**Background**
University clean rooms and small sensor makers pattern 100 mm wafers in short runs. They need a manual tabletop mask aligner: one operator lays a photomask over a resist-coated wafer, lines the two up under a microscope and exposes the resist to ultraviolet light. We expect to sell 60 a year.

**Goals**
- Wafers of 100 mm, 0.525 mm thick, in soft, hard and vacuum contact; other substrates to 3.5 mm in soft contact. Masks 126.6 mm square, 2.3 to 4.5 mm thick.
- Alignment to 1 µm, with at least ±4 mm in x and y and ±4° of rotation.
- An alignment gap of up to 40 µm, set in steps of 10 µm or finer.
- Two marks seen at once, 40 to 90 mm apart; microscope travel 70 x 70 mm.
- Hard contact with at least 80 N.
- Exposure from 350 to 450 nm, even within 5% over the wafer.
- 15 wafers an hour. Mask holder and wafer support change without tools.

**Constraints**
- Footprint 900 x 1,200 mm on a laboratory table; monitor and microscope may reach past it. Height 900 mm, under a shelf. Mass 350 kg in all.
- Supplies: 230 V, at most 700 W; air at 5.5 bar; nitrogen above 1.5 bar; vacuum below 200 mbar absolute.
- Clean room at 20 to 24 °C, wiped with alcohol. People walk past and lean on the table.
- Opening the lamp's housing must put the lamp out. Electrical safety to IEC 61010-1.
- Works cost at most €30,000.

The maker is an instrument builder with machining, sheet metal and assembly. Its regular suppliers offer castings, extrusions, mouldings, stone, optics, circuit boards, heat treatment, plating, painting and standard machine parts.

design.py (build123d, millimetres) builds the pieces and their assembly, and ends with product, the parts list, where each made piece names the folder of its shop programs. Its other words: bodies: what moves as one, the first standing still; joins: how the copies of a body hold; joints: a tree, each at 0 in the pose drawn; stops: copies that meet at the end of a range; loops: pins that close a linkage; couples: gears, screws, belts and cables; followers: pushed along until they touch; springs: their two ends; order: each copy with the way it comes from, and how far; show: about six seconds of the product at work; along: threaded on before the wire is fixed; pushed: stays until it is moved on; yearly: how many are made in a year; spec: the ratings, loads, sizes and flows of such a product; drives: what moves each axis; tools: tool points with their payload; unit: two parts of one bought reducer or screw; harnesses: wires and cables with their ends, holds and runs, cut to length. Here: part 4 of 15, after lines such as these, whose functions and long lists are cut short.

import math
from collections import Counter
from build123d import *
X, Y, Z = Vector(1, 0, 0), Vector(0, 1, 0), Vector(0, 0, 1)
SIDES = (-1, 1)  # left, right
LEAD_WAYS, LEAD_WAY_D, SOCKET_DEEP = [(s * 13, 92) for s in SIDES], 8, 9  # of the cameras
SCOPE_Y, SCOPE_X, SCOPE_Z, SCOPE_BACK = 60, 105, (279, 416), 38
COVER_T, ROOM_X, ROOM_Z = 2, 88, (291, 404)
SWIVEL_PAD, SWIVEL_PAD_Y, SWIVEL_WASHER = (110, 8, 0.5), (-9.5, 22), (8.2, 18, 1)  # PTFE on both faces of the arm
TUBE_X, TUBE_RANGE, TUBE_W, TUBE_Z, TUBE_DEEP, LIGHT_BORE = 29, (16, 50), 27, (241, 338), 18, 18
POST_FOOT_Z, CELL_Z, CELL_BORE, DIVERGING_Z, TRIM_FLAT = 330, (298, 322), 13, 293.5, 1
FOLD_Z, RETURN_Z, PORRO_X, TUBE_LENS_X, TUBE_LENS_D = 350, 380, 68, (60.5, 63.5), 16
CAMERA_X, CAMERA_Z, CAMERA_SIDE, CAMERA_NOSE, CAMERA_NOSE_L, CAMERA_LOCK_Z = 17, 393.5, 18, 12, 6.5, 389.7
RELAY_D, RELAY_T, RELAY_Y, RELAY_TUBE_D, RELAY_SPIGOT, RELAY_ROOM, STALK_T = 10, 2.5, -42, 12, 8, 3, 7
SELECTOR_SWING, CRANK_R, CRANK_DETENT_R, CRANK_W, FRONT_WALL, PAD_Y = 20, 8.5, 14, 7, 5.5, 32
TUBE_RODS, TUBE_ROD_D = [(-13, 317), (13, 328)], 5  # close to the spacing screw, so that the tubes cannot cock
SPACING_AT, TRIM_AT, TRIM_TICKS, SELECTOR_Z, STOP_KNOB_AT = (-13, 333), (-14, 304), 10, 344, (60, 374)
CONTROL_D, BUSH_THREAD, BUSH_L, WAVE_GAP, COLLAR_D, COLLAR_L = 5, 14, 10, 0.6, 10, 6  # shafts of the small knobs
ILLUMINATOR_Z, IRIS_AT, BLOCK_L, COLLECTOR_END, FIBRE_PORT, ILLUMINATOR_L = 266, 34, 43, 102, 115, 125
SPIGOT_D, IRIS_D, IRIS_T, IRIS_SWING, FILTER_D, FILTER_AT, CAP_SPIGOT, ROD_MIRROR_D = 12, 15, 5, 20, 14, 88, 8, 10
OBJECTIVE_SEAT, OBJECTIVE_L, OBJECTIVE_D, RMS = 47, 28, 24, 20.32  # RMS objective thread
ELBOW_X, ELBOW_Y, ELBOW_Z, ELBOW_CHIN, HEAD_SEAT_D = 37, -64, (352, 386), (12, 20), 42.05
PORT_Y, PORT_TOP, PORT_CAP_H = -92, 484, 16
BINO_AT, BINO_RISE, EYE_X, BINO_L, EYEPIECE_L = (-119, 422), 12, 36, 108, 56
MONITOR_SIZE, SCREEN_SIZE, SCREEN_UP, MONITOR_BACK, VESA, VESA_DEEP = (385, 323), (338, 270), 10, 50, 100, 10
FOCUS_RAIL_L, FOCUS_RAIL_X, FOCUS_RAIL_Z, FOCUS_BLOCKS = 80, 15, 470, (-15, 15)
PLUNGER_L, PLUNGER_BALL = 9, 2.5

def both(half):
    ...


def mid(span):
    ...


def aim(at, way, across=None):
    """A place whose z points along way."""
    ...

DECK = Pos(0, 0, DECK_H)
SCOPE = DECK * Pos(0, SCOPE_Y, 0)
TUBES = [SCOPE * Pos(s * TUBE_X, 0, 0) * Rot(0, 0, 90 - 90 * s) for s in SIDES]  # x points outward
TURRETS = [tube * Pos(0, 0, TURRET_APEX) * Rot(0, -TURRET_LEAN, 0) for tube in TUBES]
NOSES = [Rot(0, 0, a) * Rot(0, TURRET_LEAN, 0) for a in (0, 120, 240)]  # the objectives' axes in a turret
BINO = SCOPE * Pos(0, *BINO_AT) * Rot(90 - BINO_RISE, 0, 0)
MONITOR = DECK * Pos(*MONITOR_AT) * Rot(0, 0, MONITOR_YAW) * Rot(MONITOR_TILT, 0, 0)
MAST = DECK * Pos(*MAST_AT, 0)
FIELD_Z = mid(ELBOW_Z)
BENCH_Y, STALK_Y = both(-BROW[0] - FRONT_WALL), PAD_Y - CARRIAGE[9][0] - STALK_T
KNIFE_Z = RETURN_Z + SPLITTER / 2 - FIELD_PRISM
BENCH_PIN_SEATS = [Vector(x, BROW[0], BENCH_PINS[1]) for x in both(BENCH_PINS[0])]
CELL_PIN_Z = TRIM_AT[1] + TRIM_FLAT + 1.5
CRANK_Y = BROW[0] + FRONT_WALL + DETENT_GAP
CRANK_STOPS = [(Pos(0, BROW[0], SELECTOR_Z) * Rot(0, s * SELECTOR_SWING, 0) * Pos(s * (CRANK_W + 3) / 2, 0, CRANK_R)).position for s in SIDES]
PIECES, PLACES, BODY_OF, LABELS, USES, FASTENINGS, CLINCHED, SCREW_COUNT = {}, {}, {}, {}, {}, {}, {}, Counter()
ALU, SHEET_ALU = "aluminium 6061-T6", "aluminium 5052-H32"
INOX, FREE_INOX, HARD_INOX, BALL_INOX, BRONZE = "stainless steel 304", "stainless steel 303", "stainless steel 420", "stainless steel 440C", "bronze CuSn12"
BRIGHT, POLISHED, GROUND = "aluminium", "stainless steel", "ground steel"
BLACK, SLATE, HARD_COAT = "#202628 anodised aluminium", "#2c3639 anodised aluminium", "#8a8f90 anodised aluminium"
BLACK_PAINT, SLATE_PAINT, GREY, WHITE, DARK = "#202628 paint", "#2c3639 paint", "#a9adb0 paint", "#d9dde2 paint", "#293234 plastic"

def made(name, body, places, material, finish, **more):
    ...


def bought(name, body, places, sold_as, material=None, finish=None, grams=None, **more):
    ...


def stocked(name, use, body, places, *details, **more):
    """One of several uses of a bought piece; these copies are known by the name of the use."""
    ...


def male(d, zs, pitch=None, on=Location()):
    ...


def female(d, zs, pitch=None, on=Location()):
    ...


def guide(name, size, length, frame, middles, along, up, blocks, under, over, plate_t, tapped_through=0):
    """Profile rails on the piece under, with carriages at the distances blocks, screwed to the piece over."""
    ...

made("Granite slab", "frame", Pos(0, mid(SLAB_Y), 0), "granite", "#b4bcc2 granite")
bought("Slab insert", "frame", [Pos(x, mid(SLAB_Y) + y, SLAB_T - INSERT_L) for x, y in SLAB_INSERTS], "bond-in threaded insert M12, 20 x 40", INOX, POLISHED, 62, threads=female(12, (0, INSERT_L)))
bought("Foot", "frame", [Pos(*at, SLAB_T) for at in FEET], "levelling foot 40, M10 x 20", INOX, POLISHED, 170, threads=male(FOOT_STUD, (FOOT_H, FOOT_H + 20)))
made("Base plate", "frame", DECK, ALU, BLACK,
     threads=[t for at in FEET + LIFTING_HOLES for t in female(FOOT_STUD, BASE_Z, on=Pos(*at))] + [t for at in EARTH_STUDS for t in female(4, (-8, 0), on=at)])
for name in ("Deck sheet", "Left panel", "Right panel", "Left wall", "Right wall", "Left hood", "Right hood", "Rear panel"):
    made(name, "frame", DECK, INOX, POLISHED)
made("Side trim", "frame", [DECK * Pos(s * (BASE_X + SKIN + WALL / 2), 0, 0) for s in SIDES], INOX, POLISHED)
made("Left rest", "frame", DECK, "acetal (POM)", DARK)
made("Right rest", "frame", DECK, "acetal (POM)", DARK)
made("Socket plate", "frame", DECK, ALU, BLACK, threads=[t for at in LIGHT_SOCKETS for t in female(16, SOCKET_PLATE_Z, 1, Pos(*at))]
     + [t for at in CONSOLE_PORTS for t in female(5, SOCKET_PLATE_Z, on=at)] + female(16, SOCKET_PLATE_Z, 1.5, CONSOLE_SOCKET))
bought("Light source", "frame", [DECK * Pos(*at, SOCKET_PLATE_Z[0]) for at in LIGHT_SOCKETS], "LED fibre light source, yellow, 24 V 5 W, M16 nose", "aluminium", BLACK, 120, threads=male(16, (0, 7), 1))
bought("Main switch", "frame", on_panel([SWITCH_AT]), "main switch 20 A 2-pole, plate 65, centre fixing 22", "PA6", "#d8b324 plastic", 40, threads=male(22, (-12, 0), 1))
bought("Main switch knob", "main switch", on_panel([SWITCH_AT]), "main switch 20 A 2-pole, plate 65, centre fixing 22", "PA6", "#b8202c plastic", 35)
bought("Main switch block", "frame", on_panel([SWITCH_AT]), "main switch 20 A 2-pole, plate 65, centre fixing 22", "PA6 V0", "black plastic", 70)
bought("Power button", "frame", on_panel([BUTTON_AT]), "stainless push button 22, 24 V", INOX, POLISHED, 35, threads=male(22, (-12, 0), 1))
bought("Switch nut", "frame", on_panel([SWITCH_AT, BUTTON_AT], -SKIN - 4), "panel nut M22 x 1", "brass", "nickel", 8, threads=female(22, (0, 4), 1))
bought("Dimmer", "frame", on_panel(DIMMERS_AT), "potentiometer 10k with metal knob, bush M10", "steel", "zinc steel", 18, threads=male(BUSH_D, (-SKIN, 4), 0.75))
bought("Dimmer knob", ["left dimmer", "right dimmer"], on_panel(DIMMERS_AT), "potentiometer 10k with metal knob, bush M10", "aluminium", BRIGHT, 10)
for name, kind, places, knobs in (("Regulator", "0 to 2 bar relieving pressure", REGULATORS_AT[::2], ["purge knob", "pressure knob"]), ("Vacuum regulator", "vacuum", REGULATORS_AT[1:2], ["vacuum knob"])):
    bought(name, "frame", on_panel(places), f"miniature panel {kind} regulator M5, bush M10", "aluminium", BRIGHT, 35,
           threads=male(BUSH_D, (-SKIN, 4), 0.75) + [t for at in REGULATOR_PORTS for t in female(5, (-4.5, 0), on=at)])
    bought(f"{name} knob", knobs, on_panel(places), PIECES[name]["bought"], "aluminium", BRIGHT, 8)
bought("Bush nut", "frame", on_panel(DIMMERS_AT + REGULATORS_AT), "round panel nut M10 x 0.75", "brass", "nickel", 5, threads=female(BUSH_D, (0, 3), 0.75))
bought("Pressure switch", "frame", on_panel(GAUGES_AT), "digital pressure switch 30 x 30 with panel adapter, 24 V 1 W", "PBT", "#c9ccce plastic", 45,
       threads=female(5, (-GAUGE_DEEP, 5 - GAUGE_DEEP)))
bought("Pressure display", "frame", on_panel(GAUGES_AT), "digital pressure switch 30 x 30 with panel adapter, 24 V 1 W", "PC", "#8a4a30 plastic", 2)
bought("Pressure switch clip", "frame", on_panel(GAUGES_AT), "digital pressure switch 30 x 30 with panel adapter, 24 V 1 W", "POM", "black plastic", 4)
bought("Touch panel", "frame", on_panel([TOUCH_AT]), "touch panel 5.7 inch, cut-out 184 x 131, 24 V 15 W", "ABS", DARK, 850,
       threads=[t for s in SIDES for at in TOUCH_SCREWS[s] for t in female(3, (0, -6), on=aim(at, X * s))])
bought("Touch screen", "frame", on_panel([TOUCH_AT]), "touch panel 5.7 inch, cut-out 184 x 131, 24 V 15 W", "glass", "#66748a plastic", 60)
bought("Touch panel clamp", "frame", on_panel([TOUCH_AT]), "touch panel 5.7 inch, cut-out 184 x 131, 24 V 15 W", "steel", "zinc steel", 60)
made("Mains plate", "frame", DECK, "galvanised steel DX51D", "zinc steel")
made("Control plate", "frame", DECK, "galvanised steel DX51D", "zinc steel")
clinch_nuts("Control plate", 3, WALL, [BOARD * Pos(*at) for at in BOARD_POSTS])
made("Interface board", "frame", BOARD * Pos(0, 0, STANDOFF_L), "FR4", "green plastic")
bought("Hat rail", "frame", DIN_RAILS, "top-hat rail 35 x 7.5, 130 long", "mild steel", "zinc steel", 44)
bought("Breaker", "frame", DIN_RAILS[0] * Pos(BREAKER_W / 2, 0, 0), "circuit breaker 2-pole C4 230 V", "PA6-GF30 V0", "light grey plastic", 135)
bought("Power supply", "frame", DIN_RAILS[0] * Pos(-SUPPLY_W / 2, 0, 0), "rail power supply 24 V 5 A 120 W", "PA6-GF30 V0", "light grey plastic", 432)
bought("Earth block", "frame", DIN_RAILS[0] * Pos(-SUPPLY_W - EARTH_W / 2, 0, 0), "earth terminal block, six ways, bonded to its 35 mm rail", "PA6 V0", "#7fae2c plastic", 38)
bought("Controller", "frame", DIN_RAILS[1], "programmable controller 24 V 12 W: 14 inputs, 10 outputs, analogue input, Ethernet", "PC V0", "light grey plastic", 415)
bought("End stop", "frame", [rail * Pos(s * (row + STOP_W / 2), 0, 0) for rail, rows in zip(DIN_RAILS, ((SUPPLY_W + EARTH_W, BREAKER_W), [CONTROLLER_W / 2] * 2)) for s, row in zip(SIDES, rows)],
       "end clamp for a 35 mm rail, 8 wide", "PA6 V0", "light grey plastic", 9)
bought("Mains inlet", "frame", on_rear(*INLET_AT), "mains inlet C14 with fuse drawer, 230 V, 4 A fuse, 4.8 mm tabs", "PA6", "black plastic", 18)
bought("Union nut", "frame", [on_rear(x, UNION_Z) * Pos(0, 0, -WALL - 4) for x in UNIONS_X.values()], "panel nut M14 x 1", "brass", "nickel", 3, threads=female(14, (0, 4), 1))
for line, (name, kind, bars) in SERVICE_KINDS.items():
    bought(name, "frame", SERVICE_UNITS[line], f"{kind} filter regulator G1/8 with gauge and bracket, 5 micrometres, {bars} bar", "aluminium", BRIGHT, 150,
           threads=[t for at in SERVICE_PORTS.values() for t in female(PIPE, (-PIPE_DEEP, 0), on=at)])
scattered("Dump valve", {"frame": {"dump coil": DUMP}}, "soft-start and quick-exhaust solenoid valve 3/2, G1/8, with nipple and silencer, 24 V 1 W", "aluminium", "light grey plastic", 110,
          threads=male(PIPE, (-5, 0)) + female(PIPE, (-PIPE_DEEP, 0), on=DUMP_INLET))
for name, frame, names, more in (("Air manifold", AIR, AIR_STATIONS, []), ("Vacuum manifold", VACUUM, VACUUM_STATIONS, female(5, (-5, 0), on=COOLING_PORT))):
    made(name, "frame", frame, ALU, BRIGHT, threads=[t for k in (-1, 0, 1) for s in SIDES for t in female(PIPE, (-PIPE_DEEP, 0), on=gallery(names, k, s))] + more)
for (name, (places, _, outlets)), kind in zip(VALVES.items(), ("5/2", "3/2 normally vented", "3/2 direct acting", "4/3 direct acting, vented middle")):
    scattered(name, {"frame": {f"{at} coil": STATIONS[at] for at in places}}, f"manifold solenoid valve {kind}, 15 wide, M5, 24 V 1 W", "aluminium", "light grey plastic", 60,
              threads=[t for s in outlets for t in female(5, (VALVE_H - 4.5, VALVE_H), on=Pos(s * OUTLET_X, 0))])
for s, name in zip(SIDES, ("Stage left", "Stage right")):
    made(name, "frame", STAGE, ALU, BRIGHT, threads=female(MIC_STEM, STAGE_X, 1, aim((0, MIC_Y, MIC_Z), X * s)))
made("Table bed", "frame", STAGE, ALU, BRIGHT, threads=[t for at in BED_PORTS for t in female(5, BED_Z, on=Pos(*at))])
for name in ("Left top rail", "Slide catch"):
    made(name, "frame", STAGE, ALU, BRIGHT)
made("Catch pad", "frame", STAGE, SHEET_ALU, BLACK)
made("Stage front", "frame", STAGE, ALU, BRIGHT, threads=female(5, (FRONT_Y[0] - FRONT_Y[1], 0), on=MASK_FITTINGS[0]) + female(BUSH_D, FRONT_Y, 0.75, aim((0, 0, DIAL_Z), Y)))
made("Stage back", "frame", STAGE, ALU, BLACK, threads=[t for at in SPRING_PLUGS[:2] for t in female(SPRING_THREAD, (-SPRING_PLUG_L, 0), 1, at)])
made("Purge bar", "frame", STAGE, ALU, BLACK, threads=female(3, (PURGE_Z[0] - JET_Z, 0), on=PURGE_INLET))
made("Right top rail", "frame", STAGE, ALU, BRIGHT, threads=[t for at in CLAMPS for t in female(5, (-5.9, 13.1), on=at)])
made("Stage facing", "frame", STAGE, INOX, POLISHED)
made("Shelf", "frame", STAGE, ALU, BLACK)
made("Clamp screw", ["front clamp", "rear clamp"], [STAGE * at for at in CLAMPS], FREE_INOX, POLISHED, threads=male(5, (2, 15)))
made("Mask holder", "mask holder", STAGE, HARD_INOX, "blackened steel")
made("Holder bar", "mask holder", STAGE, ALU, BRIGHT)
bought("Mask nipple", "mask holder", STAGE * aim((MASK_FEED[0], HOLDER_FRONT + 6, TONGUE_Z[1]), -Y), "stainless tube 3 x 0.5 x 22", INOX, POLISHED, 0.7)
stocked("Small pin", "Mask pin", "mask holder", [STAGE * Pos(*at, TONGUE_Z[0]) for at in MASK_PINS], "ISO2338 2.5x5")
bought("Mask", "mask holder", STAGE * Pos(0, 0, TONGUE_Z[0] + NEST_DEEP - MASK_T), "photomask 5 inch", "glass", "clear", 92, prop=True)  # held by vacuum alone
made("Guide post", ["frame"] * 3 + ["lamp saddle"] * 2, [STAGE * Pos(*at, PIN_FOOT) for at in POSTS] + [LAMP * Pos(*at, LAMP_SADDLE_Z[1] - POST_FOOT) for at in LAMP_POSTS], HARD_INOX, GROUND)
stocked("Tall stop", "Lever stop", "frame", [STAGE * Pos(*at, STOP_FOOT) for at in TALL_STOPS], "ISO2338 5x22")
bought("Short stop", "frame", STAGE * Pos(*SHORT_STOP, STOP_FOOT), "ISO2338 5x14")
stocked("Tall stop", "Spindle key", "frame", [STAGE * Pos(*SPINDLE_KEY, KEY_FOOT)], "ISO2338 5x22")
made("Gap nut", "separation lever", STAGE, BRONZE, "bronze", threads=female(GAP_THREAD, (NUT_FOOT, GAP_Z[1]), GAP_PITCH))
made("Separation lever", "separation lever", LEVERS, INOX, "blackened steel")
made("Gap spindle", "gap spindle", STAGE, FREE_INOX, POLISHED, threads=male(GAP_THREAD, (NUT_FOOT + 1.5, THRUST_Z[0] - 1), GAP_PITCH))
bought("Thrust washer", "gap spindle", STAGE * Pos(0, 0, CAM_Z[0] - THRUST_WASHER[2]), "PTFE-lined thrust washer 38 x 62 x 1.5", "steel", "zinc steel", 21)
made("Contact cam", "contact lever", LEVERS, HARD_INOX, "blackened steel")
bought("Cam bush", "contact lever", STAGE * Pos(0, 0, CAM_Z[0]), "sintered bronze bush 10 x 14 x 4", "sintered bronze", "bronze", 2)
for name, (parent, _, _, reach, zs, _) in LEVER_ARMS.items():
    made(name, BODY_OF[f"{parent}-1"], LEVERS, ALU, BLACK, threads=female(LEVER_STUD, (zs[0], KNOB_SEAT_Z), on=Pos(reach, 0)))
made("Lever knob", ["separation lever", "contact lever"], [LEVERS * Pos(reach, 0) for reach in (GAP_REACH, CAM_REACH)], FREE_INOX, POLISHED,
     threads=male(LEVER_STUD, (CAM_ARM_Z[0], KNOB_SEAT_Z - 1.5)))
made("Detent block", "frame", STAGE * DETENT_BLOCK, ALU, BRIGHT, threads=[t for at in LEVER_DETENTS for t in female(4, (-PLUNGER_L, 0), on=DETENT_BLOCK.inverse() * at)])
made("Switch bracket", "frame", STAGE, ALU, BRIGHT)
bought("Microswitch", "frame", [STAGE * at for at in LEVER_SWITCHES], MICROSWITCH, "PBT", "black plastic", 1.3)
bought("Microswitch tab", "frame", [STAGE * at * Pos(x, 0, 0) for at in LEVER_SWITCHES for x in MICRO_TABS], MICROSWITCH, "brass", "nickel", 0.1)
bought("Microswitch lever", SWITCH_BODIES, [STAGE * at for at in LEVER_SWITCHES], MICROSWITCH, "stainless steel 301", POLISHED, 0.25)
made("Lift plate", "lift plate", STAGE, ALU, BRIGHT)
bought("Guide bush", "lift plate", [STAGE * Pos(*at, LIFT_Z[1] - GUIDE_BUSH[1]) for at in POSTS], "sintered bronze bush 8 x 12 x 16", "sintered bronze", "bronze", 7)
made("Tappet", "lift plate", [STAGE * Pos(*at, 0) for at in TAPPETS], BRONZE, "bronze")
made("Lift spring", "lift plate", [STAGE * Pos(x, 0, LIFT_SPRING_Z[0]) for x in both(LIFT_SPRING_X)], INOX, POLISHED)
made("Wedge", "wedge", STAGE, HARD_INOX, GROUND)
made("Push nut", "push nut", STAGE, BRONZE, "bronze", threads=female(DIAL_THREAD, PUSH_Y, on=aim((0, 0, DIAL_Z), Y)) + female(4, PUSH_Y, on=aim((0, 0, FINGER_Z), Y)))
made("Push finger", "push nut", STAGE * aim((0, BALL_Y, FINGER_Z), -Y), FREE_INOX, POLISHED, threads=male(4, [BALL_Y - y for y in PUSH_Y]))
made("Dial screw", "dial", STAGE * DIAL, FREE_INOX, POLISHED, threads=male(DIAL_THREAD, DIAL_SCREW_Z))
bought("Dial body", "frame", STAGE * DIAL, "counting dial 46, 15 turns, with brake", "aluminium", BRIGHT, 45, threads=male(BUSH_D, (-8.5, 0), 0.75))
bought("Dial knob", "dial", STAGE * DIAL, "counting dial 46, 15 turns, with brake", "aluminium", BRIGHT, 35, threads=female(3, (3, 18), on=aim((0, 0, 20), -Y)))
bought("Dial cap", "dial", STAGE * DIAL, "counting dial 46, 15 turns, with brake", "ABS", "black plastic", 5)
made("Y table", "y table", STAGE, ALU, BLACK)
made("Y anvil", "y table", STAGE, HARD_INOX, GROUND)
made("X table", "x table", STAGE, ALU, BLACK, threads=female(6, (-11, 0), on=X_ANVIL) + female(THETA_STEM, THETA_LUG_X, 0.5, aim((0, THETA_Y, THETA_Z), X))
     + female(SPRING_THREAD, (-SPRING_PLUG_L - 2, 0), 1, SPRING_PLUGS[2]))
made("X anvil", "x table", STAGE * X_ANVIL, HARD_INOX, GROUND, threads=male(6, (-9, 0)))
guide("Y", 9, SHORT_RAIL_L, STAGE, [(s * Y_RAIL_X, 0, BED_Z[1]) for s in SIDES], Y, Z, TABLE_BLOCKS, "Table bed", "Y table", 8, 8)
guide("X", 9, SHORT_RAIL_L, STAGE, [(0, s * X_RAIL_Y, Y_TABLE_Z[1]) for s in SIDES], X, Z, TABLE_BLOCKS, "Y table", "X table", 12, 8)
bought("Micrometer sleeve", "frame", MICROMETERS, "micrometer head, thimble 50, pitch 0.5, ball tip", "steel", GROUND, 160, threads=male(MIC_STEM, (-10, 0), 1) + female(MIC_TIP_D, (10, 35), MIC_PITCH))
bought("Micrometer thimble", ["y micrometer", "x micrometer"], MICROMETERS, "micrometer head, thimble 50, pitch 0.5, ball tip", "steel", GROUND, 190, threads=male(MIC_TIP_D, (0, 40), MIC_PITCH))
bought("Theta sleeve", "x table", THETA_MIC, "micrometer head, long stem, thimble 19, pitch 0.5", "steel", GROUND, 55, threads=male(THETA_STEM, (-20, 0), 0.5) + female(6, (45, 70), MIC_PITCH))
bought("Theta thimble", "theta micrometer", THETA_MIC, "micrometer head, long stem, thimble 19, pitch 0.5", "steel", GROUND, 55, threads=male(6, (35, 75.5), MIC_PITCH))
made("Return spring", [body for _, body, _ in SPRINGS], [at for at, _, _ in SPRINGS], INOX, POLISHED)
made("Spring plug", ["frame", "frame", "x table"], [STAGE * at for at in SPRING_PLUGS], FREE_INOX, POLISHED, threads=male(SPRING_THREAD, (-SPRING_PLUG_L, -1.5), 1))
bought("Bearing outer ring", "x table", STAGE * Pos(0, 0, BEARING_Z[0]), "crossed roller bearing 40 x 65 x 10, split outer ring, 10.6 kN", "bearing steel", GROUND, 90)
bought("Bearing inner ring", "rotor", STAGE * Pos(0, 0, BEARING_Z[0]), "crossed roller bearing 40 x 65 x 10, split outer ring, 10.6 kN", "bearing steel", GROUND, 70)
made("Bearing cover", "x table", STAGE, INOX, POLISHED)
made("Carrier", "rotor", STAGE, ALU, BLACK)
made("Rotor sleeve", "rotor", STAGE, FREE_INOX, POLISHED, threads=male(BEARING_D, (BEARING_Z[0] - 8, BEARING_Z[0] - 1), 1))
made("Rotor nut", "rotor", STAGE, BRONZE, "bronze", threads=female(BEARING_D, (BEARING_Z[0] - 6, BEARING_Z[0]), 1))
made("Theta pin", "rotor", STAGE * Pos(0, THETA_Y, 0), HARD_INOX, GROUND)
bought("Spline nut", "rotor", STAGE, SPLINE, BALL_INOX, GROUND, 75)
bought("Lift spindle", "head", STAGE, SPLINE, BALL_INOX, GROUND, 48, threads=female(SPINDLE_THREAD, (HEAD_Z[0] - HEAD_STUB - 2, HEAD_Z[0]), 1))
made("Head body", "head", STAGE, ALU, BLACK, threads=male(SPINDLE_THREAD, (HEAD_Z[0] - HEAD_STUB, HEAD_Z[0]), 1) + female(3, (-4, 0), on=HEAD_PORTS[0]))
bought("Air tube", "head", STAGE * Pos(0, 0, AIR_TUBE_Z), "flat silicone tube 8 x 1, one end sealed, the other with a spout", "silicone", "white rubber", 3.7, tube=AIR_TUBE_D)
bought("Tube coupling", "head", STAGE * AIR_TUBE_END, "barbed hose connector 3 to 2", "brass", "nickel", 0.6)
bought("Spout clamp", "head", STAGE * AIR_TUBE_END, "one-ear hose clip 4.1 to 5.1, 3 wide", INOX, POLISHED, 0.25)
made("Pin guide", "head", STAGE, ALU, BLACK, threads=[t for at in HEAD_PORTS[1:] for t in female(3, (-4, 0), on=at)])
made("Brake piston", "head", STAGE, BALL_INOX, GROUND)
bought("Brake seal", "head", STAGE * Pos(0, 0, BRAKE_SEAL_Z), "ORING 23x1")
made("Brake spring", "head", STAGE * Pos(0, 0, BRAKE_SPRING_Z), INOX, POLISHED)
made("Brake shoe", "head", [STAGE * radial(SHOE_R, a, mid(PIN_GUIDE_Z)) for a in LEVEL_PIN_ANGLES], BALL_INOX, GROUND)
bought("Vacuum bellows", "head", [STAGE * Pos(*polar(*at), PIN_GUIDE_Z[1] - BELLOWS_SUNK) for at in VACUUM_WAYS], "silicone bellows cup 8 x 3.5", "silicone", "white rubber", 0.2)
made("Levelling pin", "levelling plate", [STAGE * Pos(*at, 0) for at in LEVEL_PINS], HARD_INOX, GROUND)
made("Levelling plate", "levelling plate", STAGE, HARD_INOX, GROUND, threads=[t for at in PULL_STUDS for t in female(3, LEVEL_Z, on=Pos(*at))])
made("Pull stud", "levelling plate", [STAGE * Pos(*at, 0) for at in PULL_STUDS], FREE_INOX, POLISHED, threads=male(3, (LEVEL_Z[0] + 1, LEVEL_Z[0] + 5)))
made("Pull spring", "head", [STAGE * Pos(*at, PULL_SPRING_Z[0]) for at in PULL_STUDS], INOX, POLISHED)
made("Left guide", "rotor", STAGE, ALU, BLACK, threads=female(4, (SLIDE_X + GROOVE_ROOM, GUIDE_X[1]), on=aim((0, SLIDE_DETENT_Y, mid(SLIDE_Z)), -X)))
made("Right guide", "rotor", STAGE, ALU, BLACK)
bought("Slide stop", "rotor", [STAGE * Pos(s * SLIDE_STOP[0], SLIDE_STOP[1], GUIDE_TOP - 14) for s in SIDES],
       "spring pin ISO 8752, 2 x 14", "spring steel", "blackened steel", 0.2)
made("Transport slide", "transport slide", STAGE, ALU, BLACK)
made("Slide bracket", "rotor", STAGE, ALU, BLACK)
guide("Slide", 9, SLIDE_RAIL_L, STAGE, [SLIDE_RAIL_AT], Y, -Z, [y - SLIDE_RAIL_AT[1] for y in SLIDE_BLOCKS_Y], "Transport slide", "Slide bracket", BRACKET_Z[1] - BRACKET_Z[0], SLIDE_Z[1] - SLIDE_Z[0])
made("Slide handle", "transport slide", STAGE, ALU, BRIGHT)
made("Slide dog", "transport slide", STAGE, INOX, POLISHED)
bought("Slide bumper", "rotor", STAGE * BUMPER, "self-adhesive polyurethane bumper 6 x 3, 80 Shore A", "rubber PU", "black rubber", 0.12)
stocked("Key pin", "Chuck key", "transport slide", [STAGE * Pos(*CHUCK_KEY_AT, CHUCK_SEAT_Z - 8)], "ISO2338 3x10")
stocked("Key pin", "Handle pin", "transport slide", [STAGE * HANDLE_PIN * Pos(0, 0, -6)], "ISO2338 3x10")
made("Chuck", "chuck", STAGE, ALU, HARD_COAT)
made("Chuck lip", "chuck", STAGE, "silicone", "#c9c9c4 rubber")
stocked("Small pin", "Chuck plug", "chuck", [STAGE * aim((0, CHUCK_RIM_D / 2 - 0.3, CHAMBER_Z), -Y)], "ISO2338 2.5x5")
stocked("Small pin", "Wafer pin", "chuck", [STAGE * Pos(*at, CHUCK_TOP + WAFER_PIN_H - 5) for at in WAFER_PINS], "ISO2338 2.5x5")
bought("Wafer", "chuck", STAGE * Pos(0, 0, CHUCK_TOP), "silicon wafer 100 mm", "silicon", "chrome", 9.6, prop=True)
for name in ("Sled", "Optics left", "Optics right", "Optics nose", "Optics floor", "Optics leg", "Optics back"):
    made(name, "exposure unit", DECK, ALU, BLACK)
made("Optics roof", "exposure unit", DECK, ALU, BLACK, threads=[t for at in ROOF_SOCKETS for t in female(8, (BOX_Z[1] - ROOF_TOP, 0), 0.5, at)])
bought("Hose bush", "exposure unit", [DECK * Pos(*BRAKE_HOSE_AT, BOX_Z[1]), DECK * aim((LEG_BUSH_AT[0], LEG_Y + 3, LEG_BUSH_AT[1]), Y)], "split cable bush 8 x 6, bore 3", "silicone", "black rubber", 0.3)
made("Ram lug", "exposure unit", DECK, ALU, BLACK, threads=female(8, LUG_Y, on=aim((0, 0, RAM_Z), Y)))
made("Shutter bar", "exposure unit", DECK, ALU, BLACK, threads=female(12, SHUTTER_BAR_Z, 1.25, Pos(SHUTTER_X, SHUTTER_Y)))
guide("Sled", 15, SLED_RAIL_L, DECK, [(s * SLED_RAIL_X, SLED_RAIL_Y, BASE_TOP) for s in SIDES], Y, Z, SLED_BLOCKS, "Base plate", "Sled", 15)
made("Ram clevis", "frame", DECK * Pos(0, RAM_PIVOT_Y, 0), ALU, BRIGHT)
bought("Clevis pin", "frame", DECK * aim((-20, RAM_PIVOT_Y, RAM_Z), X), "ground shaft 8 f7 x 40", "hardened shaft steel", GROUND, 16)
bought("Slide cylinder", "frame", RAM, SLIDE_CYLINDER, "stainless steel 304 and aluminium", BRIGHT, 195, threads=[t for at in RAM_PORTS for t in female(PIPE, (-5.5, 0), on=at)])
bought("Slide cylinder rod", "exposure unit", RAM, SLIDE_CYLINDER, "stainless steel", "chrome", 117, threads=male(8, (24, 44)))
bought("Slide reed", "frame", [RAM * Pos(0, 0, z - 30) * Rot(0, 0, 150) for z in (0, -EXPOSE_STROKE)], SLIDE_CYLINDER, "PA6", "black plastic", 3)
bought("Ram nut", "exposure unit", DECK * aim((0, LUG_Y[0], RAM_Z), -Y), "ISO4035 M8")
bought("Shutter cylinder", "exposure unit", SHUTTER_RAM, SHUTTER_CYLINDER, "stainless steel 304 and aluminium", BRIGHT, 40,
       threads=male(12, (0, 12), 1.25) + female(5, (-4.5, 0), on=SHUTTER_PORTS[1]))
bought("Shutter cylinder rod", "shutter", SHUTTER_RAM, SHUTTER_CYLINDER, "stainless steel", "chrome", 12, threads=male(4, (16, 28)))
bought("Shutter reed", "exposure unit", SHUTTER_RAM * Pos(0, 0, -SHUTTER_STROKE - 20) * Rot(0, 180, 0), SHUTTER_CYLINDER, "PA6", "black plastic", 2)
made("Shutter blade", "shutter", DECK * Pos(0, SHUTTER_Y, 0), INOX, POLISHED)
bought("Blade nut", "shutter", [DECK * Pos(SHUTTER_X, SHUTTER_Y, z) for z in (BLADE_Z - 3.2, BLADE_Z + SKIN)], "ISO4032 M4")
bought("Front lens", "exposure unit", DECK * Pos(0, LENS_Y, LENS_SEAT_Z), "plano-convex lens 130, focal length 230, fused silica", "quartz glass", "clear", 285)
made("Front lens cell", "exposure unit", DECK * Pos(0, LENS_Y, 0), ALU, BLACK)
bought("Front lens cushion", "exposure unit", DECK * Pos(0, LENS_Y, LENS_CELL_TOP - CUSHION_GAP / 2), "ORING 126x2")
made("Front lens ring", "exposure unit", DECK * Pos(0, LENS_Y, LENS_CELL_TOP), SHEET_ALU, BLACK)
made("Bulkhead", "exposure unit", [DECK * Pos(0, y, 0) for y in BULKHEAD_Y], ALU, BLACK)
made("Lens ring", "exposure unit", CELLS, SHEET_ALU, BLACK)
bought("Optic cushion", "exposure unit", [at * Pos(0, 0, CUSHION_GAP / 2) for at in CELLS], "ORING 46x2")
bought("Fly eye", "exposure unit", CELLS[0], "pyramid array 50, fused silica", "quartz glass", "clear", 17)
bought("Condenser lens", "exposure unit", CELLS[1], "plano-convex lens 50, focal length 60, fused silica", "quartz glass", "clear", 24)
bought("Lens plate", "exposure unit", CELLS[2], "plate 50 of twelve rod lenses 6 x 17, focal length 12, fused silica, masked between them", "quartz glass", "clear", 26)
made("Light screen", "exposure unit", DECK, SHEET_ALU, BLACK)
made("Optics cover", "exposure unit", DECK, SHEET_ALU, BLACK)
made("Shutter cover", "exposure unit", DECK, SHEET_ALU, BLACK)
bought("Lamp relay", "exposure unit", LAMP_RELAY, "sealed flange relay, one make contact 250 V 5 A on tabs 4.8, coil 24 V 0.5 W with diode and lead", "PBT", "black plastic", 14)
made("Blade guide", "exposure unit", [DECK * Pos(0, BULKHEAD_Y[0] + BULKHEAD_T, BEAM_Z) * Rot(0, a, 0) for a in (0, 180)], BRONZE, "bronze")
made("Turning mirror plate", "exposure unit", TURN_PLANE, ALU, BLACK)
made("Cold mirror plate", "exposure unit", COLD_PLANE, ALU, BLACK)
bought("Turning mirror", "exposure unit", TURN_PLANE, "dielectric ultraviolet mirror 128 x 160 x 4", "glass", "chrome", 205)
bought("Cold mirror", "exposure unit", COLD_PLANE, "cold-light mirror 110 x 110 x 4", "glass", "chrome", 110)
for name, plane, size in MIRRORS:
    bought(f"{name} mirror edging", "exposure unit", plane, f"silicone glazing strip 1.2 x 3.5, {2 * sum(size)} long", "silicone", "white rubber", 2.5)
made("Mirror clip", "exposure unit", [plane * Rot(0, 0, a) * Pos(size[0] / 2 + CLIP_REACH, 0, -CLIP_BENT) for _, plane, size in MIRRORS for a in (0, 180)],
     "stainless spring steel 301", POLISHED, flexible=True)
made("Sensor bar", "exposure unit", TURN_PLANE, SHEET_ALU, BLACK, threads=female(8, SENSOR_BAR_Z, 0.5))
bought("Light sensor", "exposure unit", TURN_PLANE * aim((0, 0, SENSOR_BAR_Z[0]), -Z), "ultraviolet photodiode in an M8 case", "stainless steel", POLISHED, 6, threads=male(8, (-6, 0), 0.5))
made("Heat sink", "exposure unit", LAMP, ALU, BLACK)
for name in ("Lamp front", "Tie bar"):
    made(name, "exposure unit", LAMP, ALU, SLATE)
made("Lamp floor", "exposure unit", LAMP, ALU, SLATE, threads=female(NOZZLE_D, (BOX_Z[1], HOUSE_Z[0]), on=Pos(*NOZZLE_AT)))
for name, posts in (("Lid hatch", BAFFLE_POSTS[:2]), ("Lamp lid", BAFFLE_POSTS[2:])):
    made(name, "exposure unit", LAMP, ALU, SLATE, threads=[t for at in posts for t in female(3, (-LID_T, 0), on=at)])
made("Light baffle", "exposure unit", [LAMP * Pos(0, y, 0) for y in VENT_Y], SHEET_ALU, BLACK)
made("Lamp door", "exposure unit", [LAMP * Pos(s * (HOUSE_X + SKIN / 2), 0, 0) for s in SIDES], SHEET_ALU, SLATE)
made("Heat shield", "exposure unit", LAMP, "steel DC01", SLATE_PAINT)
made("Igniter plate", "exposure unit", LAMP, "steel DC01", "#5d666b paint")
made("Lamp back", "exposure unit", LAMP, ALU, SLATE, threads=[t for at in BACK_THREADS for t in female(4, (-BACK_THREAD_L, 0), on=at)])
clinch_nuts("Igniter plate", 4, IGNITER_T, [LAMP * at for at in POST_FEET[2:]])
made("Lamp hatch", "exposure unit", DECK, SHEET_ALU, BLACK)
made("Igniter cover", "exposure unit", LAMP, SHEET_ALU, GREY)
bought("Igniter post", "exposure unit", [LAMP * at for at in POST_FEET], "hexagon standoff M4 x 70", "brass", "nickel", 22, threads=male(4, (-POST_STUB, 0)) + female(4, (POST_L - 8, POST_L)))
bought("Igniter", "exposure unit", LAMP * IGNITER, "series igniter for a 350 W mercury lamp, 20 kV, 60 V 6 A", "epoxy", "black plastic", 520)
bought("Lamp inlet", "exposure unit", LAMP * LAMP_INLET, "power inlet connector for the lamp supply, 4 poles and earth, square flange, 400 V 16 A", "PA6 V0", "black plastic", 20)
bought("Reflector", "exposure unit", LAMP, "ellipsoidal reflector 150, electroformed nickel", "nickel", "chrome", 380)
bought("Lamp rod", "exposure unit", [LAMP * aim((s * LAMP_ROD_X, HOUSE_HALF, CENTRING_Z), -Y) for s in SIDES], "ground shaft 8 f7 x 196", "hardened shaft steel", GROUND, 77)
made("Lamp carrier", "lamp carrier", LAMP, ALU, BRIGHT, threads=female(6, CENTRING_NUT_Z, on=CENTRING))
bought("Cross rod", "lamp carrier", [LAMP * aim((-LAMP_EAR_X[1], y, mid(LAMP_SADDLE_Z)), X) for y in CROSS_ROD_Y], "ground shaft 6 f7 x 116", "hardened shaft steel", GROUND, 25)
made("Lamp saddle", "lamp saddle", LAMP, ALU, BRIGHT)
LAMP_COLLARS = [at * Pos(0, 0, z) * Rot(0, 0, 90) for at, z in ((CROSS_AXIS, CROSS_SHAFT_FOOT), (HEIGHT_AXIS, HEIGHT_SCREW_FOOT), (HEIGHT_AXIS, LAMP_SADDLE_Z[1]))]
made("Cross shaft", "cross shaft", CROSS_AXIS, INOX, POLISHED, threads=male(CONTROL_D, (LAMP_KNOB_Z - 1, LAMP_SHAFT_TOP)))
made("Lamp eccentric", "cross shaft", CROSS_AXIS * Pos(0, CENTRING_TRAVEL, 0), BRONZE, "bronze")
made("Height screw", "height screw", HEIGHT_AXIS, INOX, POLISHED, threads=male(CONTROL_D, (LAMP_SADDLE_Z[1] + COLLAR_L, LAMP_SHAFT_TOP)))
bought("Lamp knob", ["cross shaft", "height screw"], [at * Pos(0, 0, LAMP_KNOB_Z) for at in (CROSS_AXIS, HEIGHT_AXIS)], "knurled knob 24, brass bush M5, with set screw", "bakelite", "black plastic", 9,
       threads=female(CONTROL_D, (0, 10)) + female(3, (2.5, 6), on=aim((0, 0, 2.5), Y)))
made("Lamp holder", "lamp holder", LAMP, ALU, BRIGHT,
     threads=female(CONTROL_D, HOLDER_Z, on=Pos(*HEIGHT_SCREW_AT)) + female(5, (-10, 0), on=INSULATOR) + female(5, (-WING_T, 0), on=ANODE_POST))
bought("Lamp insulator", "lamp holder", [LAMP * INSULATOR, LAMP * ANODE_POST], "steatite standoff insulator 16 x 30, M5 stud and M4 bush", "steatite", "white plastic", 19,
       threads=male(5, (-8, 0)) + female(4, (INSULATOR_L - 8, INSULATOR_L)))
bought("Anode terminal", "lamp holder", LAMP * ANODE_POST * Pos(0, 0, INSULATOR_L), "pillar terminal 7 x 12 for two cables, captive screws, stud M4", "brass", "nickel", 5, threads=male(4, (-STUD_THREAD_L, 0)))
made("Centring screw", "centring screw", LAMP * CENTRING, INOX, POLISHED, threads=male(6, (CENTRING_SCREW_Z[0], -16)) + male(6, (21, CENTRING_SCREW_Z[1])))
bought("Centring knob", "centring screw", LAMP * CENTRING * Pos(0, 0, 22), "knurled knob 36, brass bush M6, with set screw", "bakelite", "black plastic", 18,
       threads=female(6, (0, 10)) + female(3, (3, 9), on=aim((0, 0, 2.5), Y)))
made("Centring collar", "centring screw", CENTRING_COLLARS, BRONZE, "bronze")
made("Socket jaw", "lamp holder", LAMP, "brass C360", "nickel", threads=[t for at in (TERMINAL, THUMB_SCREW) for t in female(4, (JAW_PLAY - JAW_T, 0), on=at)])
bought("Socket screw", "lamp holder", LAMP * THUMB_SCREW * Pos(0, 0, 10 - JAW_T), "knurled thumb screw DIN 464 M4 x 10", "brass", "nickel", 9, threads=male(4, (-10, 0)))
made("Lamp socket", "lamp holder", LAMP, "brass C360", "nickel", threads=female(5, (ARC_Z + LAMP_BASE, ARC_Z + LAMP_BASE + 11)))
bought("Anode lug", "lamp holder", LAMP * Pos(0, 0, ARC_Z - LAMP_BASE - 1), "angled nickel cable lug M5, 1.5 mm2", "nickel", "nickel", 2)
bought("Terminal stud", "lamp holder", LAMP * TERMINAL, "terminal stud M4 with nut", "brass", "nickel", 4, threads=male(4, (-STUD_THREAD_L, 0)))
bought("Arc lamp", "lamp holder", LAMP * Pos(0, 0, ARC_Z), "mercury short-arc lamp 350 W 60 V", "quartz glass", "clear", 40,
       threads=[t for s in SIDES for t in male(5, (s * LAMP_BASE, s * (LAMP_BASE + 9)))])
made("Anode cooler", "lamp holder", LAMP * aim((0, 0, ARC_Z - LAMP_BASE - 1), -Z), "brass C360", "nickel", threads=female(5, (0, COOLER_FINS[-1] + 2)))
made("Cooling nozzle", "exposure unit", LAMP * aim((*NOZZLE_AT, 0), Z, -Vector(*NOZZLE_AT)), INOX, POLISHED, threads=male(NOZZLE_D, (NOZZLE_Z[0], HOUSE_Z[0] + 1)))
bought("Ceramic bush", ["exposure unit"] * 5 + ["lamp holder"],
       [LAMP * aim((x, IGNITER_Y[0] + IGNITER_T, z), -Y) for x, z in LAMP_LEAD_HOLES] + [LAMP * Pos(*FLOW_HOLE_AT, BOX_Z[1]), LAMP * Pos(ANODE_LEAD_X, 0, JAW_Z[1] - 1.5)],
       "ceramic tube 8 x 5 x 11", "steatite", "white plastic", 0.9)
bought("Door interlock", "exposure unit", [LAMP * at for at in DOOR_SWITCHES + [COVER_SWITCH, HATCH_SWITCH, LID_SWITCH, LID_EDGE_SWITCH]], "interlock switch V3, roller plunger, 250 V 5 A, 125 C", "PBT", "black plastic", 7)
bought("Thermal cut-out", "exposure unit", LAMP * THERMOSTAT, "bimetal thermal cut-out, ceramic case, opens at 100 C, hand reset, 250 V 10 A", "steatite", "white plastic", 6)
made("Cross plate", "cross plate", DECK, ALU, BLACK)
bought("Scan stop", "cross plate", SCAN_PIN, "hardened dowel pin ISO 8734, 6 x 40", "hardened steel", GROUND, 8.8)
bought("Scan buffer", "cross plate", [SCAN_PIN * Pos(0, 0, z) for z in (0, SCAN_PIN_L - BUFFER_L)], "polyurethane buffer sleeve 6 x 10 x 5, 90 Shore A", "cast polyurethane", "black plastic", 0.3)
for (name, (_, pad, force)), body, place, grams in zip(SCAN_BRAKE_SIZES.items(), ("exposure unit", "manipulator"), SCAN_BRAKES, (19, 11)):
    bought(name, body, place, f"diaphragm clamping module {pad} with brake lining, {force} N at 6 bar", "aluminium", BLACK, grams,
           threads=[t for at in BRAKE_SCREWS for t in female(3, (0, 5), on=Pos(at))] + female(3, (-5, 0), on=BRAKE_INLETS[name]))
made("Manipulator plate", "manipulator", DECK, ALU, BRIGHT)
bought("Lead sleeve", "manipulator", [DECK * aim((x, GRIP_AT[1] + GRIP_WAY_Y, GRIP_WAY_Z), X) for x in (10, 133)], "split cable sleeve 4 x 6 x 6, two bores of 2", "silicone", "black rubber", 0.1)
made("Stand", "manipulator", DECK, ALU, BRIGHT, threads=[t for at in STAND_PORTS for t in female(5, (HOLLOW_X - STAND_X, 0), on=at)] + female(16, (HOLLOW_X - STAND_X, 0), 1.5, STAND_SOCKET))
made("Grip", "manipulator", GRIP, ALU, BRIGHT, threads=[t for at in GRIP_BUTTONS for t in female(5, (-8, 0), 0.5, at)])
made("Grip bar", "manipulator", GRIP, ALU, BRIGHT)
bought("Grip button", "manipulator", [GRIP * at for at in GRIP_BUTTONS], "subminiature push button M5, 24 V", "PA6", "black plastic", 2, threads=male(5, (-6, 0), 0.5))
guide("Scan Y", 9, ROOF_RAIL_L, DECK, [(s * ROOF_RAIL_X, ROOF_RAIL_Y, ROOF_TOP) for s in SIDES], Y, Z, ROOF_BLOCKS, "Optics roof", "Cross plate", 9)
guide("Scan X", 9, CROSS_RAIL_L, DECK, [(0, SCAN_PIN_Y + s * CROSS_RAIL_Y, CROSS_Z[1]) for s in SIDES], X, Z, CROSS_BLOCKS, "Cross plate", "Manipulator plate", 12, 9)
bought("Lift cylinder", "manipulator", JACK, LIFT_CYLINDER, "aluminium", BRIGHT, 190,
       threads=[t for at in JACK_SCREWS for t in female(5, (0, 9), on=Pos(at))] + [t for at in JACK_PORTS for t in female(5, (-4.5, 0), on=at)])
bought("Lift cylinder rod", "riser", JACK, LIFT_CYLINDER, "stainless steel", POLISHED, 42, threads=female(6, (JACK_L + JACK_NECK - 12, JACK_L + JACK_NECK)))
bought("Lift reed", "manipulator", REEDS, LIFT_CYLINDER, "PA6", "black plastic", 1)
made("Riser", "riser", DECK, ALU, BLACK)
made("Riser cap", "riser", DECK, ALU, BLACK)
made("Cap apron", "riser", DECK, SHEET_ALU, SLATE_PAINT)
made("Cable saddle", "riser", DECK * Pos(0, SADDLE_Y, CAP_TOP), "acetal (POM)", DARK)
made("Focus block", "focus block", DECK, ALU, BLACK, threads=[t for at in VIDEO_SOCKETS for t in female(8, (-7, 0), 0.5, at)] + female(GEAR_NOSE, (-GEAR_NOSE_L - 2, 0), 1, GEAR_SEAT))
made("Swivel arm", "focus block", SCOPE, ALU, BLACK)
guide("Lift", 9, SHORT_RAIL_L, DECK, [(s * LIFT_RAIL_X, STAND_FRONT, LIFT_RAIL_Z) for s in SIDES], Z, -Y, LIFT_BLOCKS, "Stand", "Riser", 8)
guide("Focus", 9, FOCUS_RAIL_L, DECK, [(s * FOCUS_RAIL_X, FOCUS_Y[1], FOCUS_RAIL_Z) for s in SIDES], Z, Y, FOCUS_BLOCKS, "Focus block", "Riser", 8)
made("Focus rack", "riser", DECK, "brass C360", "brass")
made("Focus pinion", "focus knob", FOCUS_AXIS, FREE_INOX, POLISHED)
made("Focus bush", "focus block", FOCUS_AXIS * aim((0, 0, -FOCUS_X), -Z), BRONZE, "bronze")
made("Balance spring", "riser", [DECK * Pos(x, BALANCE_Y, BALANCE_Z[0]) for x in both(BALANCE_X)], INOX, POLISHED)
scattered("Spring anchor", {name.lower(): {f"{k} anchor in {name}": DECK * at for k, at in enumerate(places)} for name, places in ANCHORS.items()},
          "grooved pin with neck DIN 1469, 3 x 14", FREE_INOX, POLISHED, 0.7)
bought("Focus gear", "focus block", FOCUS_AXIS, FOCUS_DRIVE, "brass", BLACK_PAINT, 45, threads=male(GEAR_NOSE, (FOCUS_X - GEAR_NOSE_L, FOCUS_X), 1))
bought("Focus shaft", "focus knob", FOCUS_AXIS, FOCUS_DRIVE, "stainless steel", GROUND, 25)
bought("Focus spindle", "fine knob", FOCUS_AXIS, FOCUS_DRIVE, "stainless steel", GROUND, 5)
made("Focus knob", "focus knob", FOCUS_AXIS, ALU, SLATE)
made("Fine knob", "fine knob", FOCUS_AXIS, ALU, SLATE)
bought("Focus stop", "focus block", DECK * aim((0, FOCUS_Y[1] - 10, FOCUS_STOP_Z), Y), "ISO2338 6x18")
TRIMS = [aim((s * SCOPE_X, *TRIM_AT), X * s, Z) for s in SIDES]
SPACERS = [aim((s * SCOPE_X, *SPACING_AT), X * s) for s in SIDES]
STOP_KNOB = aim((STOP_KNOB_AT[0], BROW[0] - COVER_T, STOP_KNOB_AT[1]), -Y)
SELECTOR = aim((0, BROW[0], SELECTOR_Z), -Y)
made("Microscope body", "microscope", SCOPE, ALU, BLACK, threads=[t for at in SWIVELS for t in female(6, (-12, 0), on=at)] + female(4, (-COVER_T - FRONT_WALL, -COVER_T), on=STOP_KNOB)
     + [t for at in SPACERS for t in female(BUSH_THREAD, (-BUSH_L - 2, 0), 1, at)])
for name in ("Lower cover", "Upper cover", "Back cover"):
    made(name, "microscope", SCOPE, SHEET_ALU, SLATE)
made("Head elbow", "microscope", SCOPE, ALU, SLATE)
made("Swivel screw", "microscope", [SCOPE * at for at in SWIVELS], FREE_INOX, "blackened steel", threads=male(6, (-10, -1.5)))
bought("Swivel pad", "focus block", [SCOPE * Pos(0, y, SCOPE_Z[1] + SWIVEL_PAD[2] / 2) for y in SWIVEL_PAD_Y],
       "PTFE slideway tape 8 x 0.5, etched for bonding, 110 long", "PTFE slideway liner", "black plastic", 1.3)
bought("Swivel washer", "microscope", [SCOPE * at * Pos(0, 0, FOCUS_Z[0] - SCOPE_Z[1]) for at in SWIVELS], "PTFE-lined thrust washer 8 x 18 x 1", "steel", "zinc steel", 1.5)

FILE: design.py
bought("Swivel spring", "microscope", [at * Pos(0, 0, SWIVEL_WASHER[2]) for at in PLACES["Swivel washer"]], "disc spring DIN 2093 C, 16 x 8.2 x 0.4, 154 N",
       "spring steel", "blackened steel", 0.47, flexible=True)
made("Filter knob", "microscope", SCOPE * STOP_KNOB, FREE_INOX, POLISHED, threads=male(4, (-7, -2.5)))
stocked("Hose bush", "Lead bush", "microscope", [DECK * Pos(*at, ROOM_Z[1] + 1) for at in LEAD_WAYS], PIECES["Hose bush"]["bought"], "silicone", "black rubber", 0.3)
bought("Tube rod", "microscope", [SCOPE * aim((-SCOPE_X, *at), X) for at in TUBE_RODS], "ground shaft 5 e7 x 210", "hardened shaft steel", GROUND, 32)
SPACING_BODIES, TRIM_BODIES, TUBE_BODIES, CELL_BODIES, IRIS_BODIES = [[f"left {body}", f"right {body}"] for body in ("spacing screw", "trim", "tube", "cell", "iris")]
made("Spacing bush", "microscope", [SCOPE * at for at in SPACERS], BRONZE, "nickel", threads=male(BUSH_THREAD, (-BUSH_L, -1.5), 1))
made("Spacing screw", SPACING_BODIES, [SCOPE * at for at in SPACERS], INOX, POLISHED, threads=male(5, (-102, -38)))
made("Spacing knob", SPACING_BODIES, [SCOPE * at for at in SPACERS], FREE_INOX, POLISHED)
made("Trim shaft", TRIM_BODIES, [SCOPE * at for at in TRIMS], FREE_INOX, GROUND)
made("Trim knob", TRIM_BODIES, [SCOPE * at for at in TRIMS], FREE_INOX, POLISHED)
TRIM_WASHERS = [SCOPE * at * Pos(0, 0, ROOM_X - SCOPE_X - WAVE_GAP) for at in TRIMS]
bought("Wave washer", SPACING_BODIES + TRIM_BODIES + ["cross shaft"], [SCOPE * at * Pos(0, 0, 6) for at in SPACERS] + TRIM_WASHERS + [LAMP_COLLARS[0] * Pos(0, 0, COLLAR_L)],
       "wave spring washer 10 x 5.3 x 0.2, 20 N", "spring steel", "blackened steel", 0.1, flexible=True)
COLLARS = [SCOPE * at * Pos(0, 0, -BUSH_L - COLLAR_L) for at in SPACERS] + [at * Pos(0, 0, -COLLAR_L) * Rot(0, 0, -90 * s) for s, at in zip(SIDES, TRIM_WASHERS)] + LAMP_COLLARS
bought("Shaft collar", SPACING_BODIES + TRIM_BODIES + ["cross shaft"] + ["height screw"] * 2, COLLARS, "set collar DIN 705 A 5", "steel", "blackened steel", 2.5,
       threads=female(3, (0, COLLAR_D / 2), on=aim((0, 0, COLLAR_L / 2), X)))
for s, name in zip(SIDES, ("Left tube", "Right tube")):
    made(name, name.lower(), SCOPE * Pos(s * TUBE_X, 0, 0), ALU, BLACK, threads=female(5, both(TUBE_W / 2), on=aim((0, *SPACING_AT), X)))
OPTIC_AXES = [SCOPE * Pos(s * TUBE_X, 0, 0) for s in SIDES]
made("Lens cell", CELL_BODIES, OPTIC_AXES, "brass C360", "brass")
# The cell's stroke of 1.5 shifts the focus by 0.24 under a 10x objective, and by 0.06 under a 20x.
bought("Diverging lens", TUBE_BODIES, [at * Pos(0, 0, DIVERGING_Z) for at in OPTIC_AXES], "negative achromat 18, focal length -45", "glass", "clear", 1.3)
bought("Focus lens", CELL_BODIES, [at * aim((0, 0, CELL_Z[0] + 4), -Z) for at in OPTIC_AXES], "achromat 15, focal length 50", "glass", "clear", 1.3)
ARMS = [SCOPE * Rot(0, 0, 90 - 90 * s) for s in SIDES]  # x points outward
stocked("Key pin", "Cell pin", CELL_BODIES, [at * aim((0, -CELL_BORE / 2, CELL_PIN_Z), -Y) for at in OPTIC_AXES], "ISO2338 3x10")
made("Cell spring", TUBE_BODIES, [at * Pos(0, 0, CELL_Z[1]) for at in OPTIC_AXES], INOX, POLISHED)
bought("Splitter cube", TUBE_BODIES + ["microscope"] * 2, [at * Pos(0, 0, ILLUMINATOR_Z) for at in TUBES] + [at * Pos(CAMERA_X, 0, RETURN_Z) for at in ARMS],
       "beam splitter cube 12.5", "glass", "clear", 4.9)
made("Prism post", TUBE_BODIES, TUBES, ALU, BLACK)
made("Prism bench", "microscope", SCOPE, ALU, BLACK)
bought("Tube lens", "microscope", [at * aim((TUBE_LENS_X[1], 0, FOLD_Z), -X) for at in ARMS], "achromat 16, focal length 100", "glass", "clear", 1.7)
bought("Porro prism", "microscope", [at * Pos(PORRO_X, 0, mid((FOLD_Z, RETURN_Z))) for at in ARMS], "Porro prism 45 x 15, apex cut back to 15", "glass", "clear", 17)
bought("Camera", "microscope", [SCOPE * Pos(s * CAMERA_X, 0, CAMERA_Z) for s in SIDES],
       "miniature CCD camera 18 x 18, 1/3 inch, without lens, plain nose 12, 12 V 1 W", "aluminium", BLACK, 9)
made("Field selector", "field selector", SCOPE * SELECTOR, FREE_INOX, POLISHED)
CRANK, CRANK_DETENT = SCOPE * Pos(0, CRANK_Y, SELECTOR_Z), aim((0, 0, CRANK_DETENT_R), -Y)
made("Selector crank", "field selector", CRANK, ALU, BLACK, threads=female(4, (-PLUNGER_L, 0), on=CRANK_DETENT))
bought("Cross pin", "field selector", CRANK * aim((-4, PLUNGER_L / 2, 0), X), "spring pin ISO 8752, 2 x 8", "spring steel", "blackened steel", 0.12)
bought("Crank pin", "field selector", CRANK * aim((0, 1, CRANK_R), Y), "ISO2338 3x28")
stocked("Key pin", "Crank stop", "microscope", [SCOPE * aim(at + Y, Y) for at in CRANK_STOPS], "ISO2338 3x10")
made("Rail pad", "microscope", SCOPE, ALU, BLACK)
made("Prism stalk", "prism slide", SCOPE, ALU, BLACK)
guide("Prism", 9, FOCUS_RAIL_L, SCOPE, [(0, PAD_Y, FIELD_Z)], X, -Y, [0], "Rail pad", "Prism stalk", 7, SCOPE_BACK - PAD_Y)
made("Relay tube", "prism slide", SCOPE * aim((0, STALK_Y, FIELD_Z), -Y, Z), ALU, BLACK)
bought("Relay lens", "prism slide", SCOPE * aim((0, RELAY_Y + RELAY_T, FIELD_Z), -Y), "achromat 10, focal length 50", "glass", "clear", 0.6)
bought("Field prism", "microscope", SCOPE * Pos(0, 0, KNIFE_Z), "knife-edge mirror prism 16 x 12.5", "glass", "chrome", 2)
stocked("Key pin", "Bench pin", "microscope", [SCOPE * aim(at + Y, Y) for at in BENCH_PIN_SEATS], "ISO2338 3x10")
bought("Prism", TUBE_BODIES + ["microscope"], [at * Pos(0, 0, FOLD_Z) * Rot(0, 0, 180) for at in TUBES] + [SCOPE * aim((0, ELBOW_Y, FIELD_Z), Z, Y)],
       "right-angle prism 15, mirrored", "glass", "clear", 4.2)
ILLUMINATORS = [SCOPE * aim((s * (TUBE_X + TUBE_W / 2), 0, ILLUMINATOR_Z), X * s, Z) for s in SIDES]  # x points up
IRISES = [SCOPE * aim((s * (TUBE_X + TUBE_W / 2 + IRIS_AT), 0, ILLUMINATOR_Z), X, -Y) for s in SIDES]  # x points along the lever
FIBRE_INLET, IRIS_LEVER = aim((9, 0, FIBRE_PORT), X), aim((IRIS_D / 2 - 0.2, 0, 0), X)
made("Illuminator", TUBE_BODIES, ILLUMINATORS, ALU, BLACK, threads=female(IRIS_D + 1, (IRIS_AT + 1, BLOCK_L), 1))
bought("Iris", TUBE_BODIES, IRISES, "iris diaphragm 14.8, aperture 1 to 8, with lever", "steel", "blackened steel", 2)
bought("Iris ring", IRIS_BODIES, IRISES, "iris diaphragm 14.8, aperture 1 to 8, with lever", "steel", "blackened steel", 2, threads=female(2, (-2, 0), on=IRIS_LEVER))
bought("Iris lever", IRIS_BODIES, [at * IRIS_LEVER for at in IRISES], "iris diaphragm 14.8, aperture 1 to 8, with lever", "steel", POLISHED, 1.5, threads=male(2, (-1.8, 0)))
made("Collector tube", TUBE_BODIES, ILLUMINATORS, ALU, BLACK, threads=male(IRIS_D + 1, (IRIS_AT + IRIS_T / 2, BLOCK_L - 1.5), 1))
bought("Yellow filter", TUBE_BODIES, [at * Pos(0, 0, FILTER_AT) for at in ILLUMINATORS], "long-pass filter 515 nm, 13.8 x 2", "glass", "#e0b81c plastic", 0.8)
bought("Collector lens", TUBE_BODIES, [at * Pos(0, 0, FILTER_AT + 2) for at in ILLUMINATORS], "plano-convex lens 13.8, focal length 25", "glass", "clear", 1.1)
bought("Lens cushion", TUBE_BODIES, [at * Pos(0, 0, COLLECTOR_END - CAP_SPIGOT - 0.6) for at in ILLUMINATORS], "ORING 10.5x1.5")
made("Mirror cap", TUBE_BODIES, ILLUMINATORS, ALU, BLACK, threads=female(8, (-9, 0), 0.75, FIBRE_INLET))
stocked("Rod mirror", "Light mirror", TUBE_BODIES, [at * Pos(0, 0, FIBRE_PORT) for at in ILLUMINATORS], "rod mirror 10, 45 degrees", "glass", "chrome", 1.2)
stocked("Rod mirror", "Relay mirror", "prism slide", [SCOPE * aim((0, 0, FIELD_Z), Y, Z)], "rod mirror 10, 45 degrees", "glass", "chrome", 1.2)
bought("Fibre ferrule", TUBE_BODIES, [at * FIBRE_INLET for at in ILLUMINATORS], "light guide end fitting M8", "aluminium", BLACK, 6, threads=male(8, (-4, 0), 0.75))
bought("Turret base", TUBE_BODIES, TURRETS, "revolving nosepiece, three places, with detent", "aluminium", BLACK, 60)
bought("Turret ring", ["left turret", "right turret"], TURRETS, "revolving nosepiece, three places, with detent", "brass", "chrome", 90,
       threads=[t for nose in NOSES for t in female(RMS, (-OBJECTIVE_SEAT, 4 - OBJECTIVE_SEAT), 0.706, nose)])
bought("Objective", ["left turret"] * 3 + ["right turret"] * 3, [at * nose * Pos(0, 0, -OBJECTIVE_SEAT) for at in TURRETS for nose in NOSES],
       "long working distance objective, RMS thread", "brass", "#3f4848 paint", 70, threads=male(RMS, (0, 2.5), 0.706))
bought("Viewing head", "microscope", SCOPE, "erect-image trinocular head with eyepieces and port cap", "aluminium", WHITE, 1100)
bought("Port cap", "microscope", SCOPE * Pos(0, PORT_Y, PORT_TOP), "erect-image trinocular head with eyepieces and port cap", "ABS", DARK, 50)
bought("Binocular", "microscope", BINO, "erect-image trinocular head with eyepieces and port cap", "aluminium", BLACK_PAINT, 520)
bought("Eyepiece", "microscope", [BINO * Pos(s * EYE_X, 0, BINO_L) for s in SIDES], "erect-image trinocular head with eyepieces and port cap", "aluminium", BLACK_PAINT, 110)
bought("Eye lens", "microscope", [BINO * Pos(s * EYE_X, 0, BINO_L + EYEPIECE_L - 5) for s in SIDES], "erect-image trinocular head with eyepieces and port cap", "glass", "#6d787c plastic", 4)

# ---- Monitor
VESA_HOLES = [(a * VESA / 2, MONITOR_BACK, b * VESA / 2) for a in SIDES for b in SIDES]  # VESA 100
made("Mast pillar", "frame", MAST, ALU, BRIGHT)
bought("Monitor mast", "frame", MAST, "monitor arm with friction swivel and torque hinge, VESA 100", "aluminium", BLACK, 450)
bought("Monitor arm", "monitor arm", MAST, "monitor arm with friction swivel and torque hinge, VESA 100", "aluminium", BLACK, 650)
bought("Monitor hinge", "monitor", MONITOR, "monitor arm with friction swivel and torque hinge, VESA 100", "steel", BLACK_PAINT, 350)
LCD = "LCD monitor 17 inch, two video inputs shown side by side, 24 V 25 W"
bought("Monitor", "monitor", MONITOR, LCD, "ABS", DARK, 2600, threads=[t for at in VESA_HOLES for t in female(4, (0, -VESA_DEEP), on=aim(at, Y))])
bought("Monitor screen", "monitor", MONITOR, LCD, "glass", "#4e5a66 plastic", 400)
bought("Monitor key", "monitor", [MONITOR * aim((x, 0, 12 - MONITOR_SIZE[1] / 2), -Y) for x in (75, 100, 110, 133, 143, 166)], LCD, "ABS", BRIGHT, 0.2)
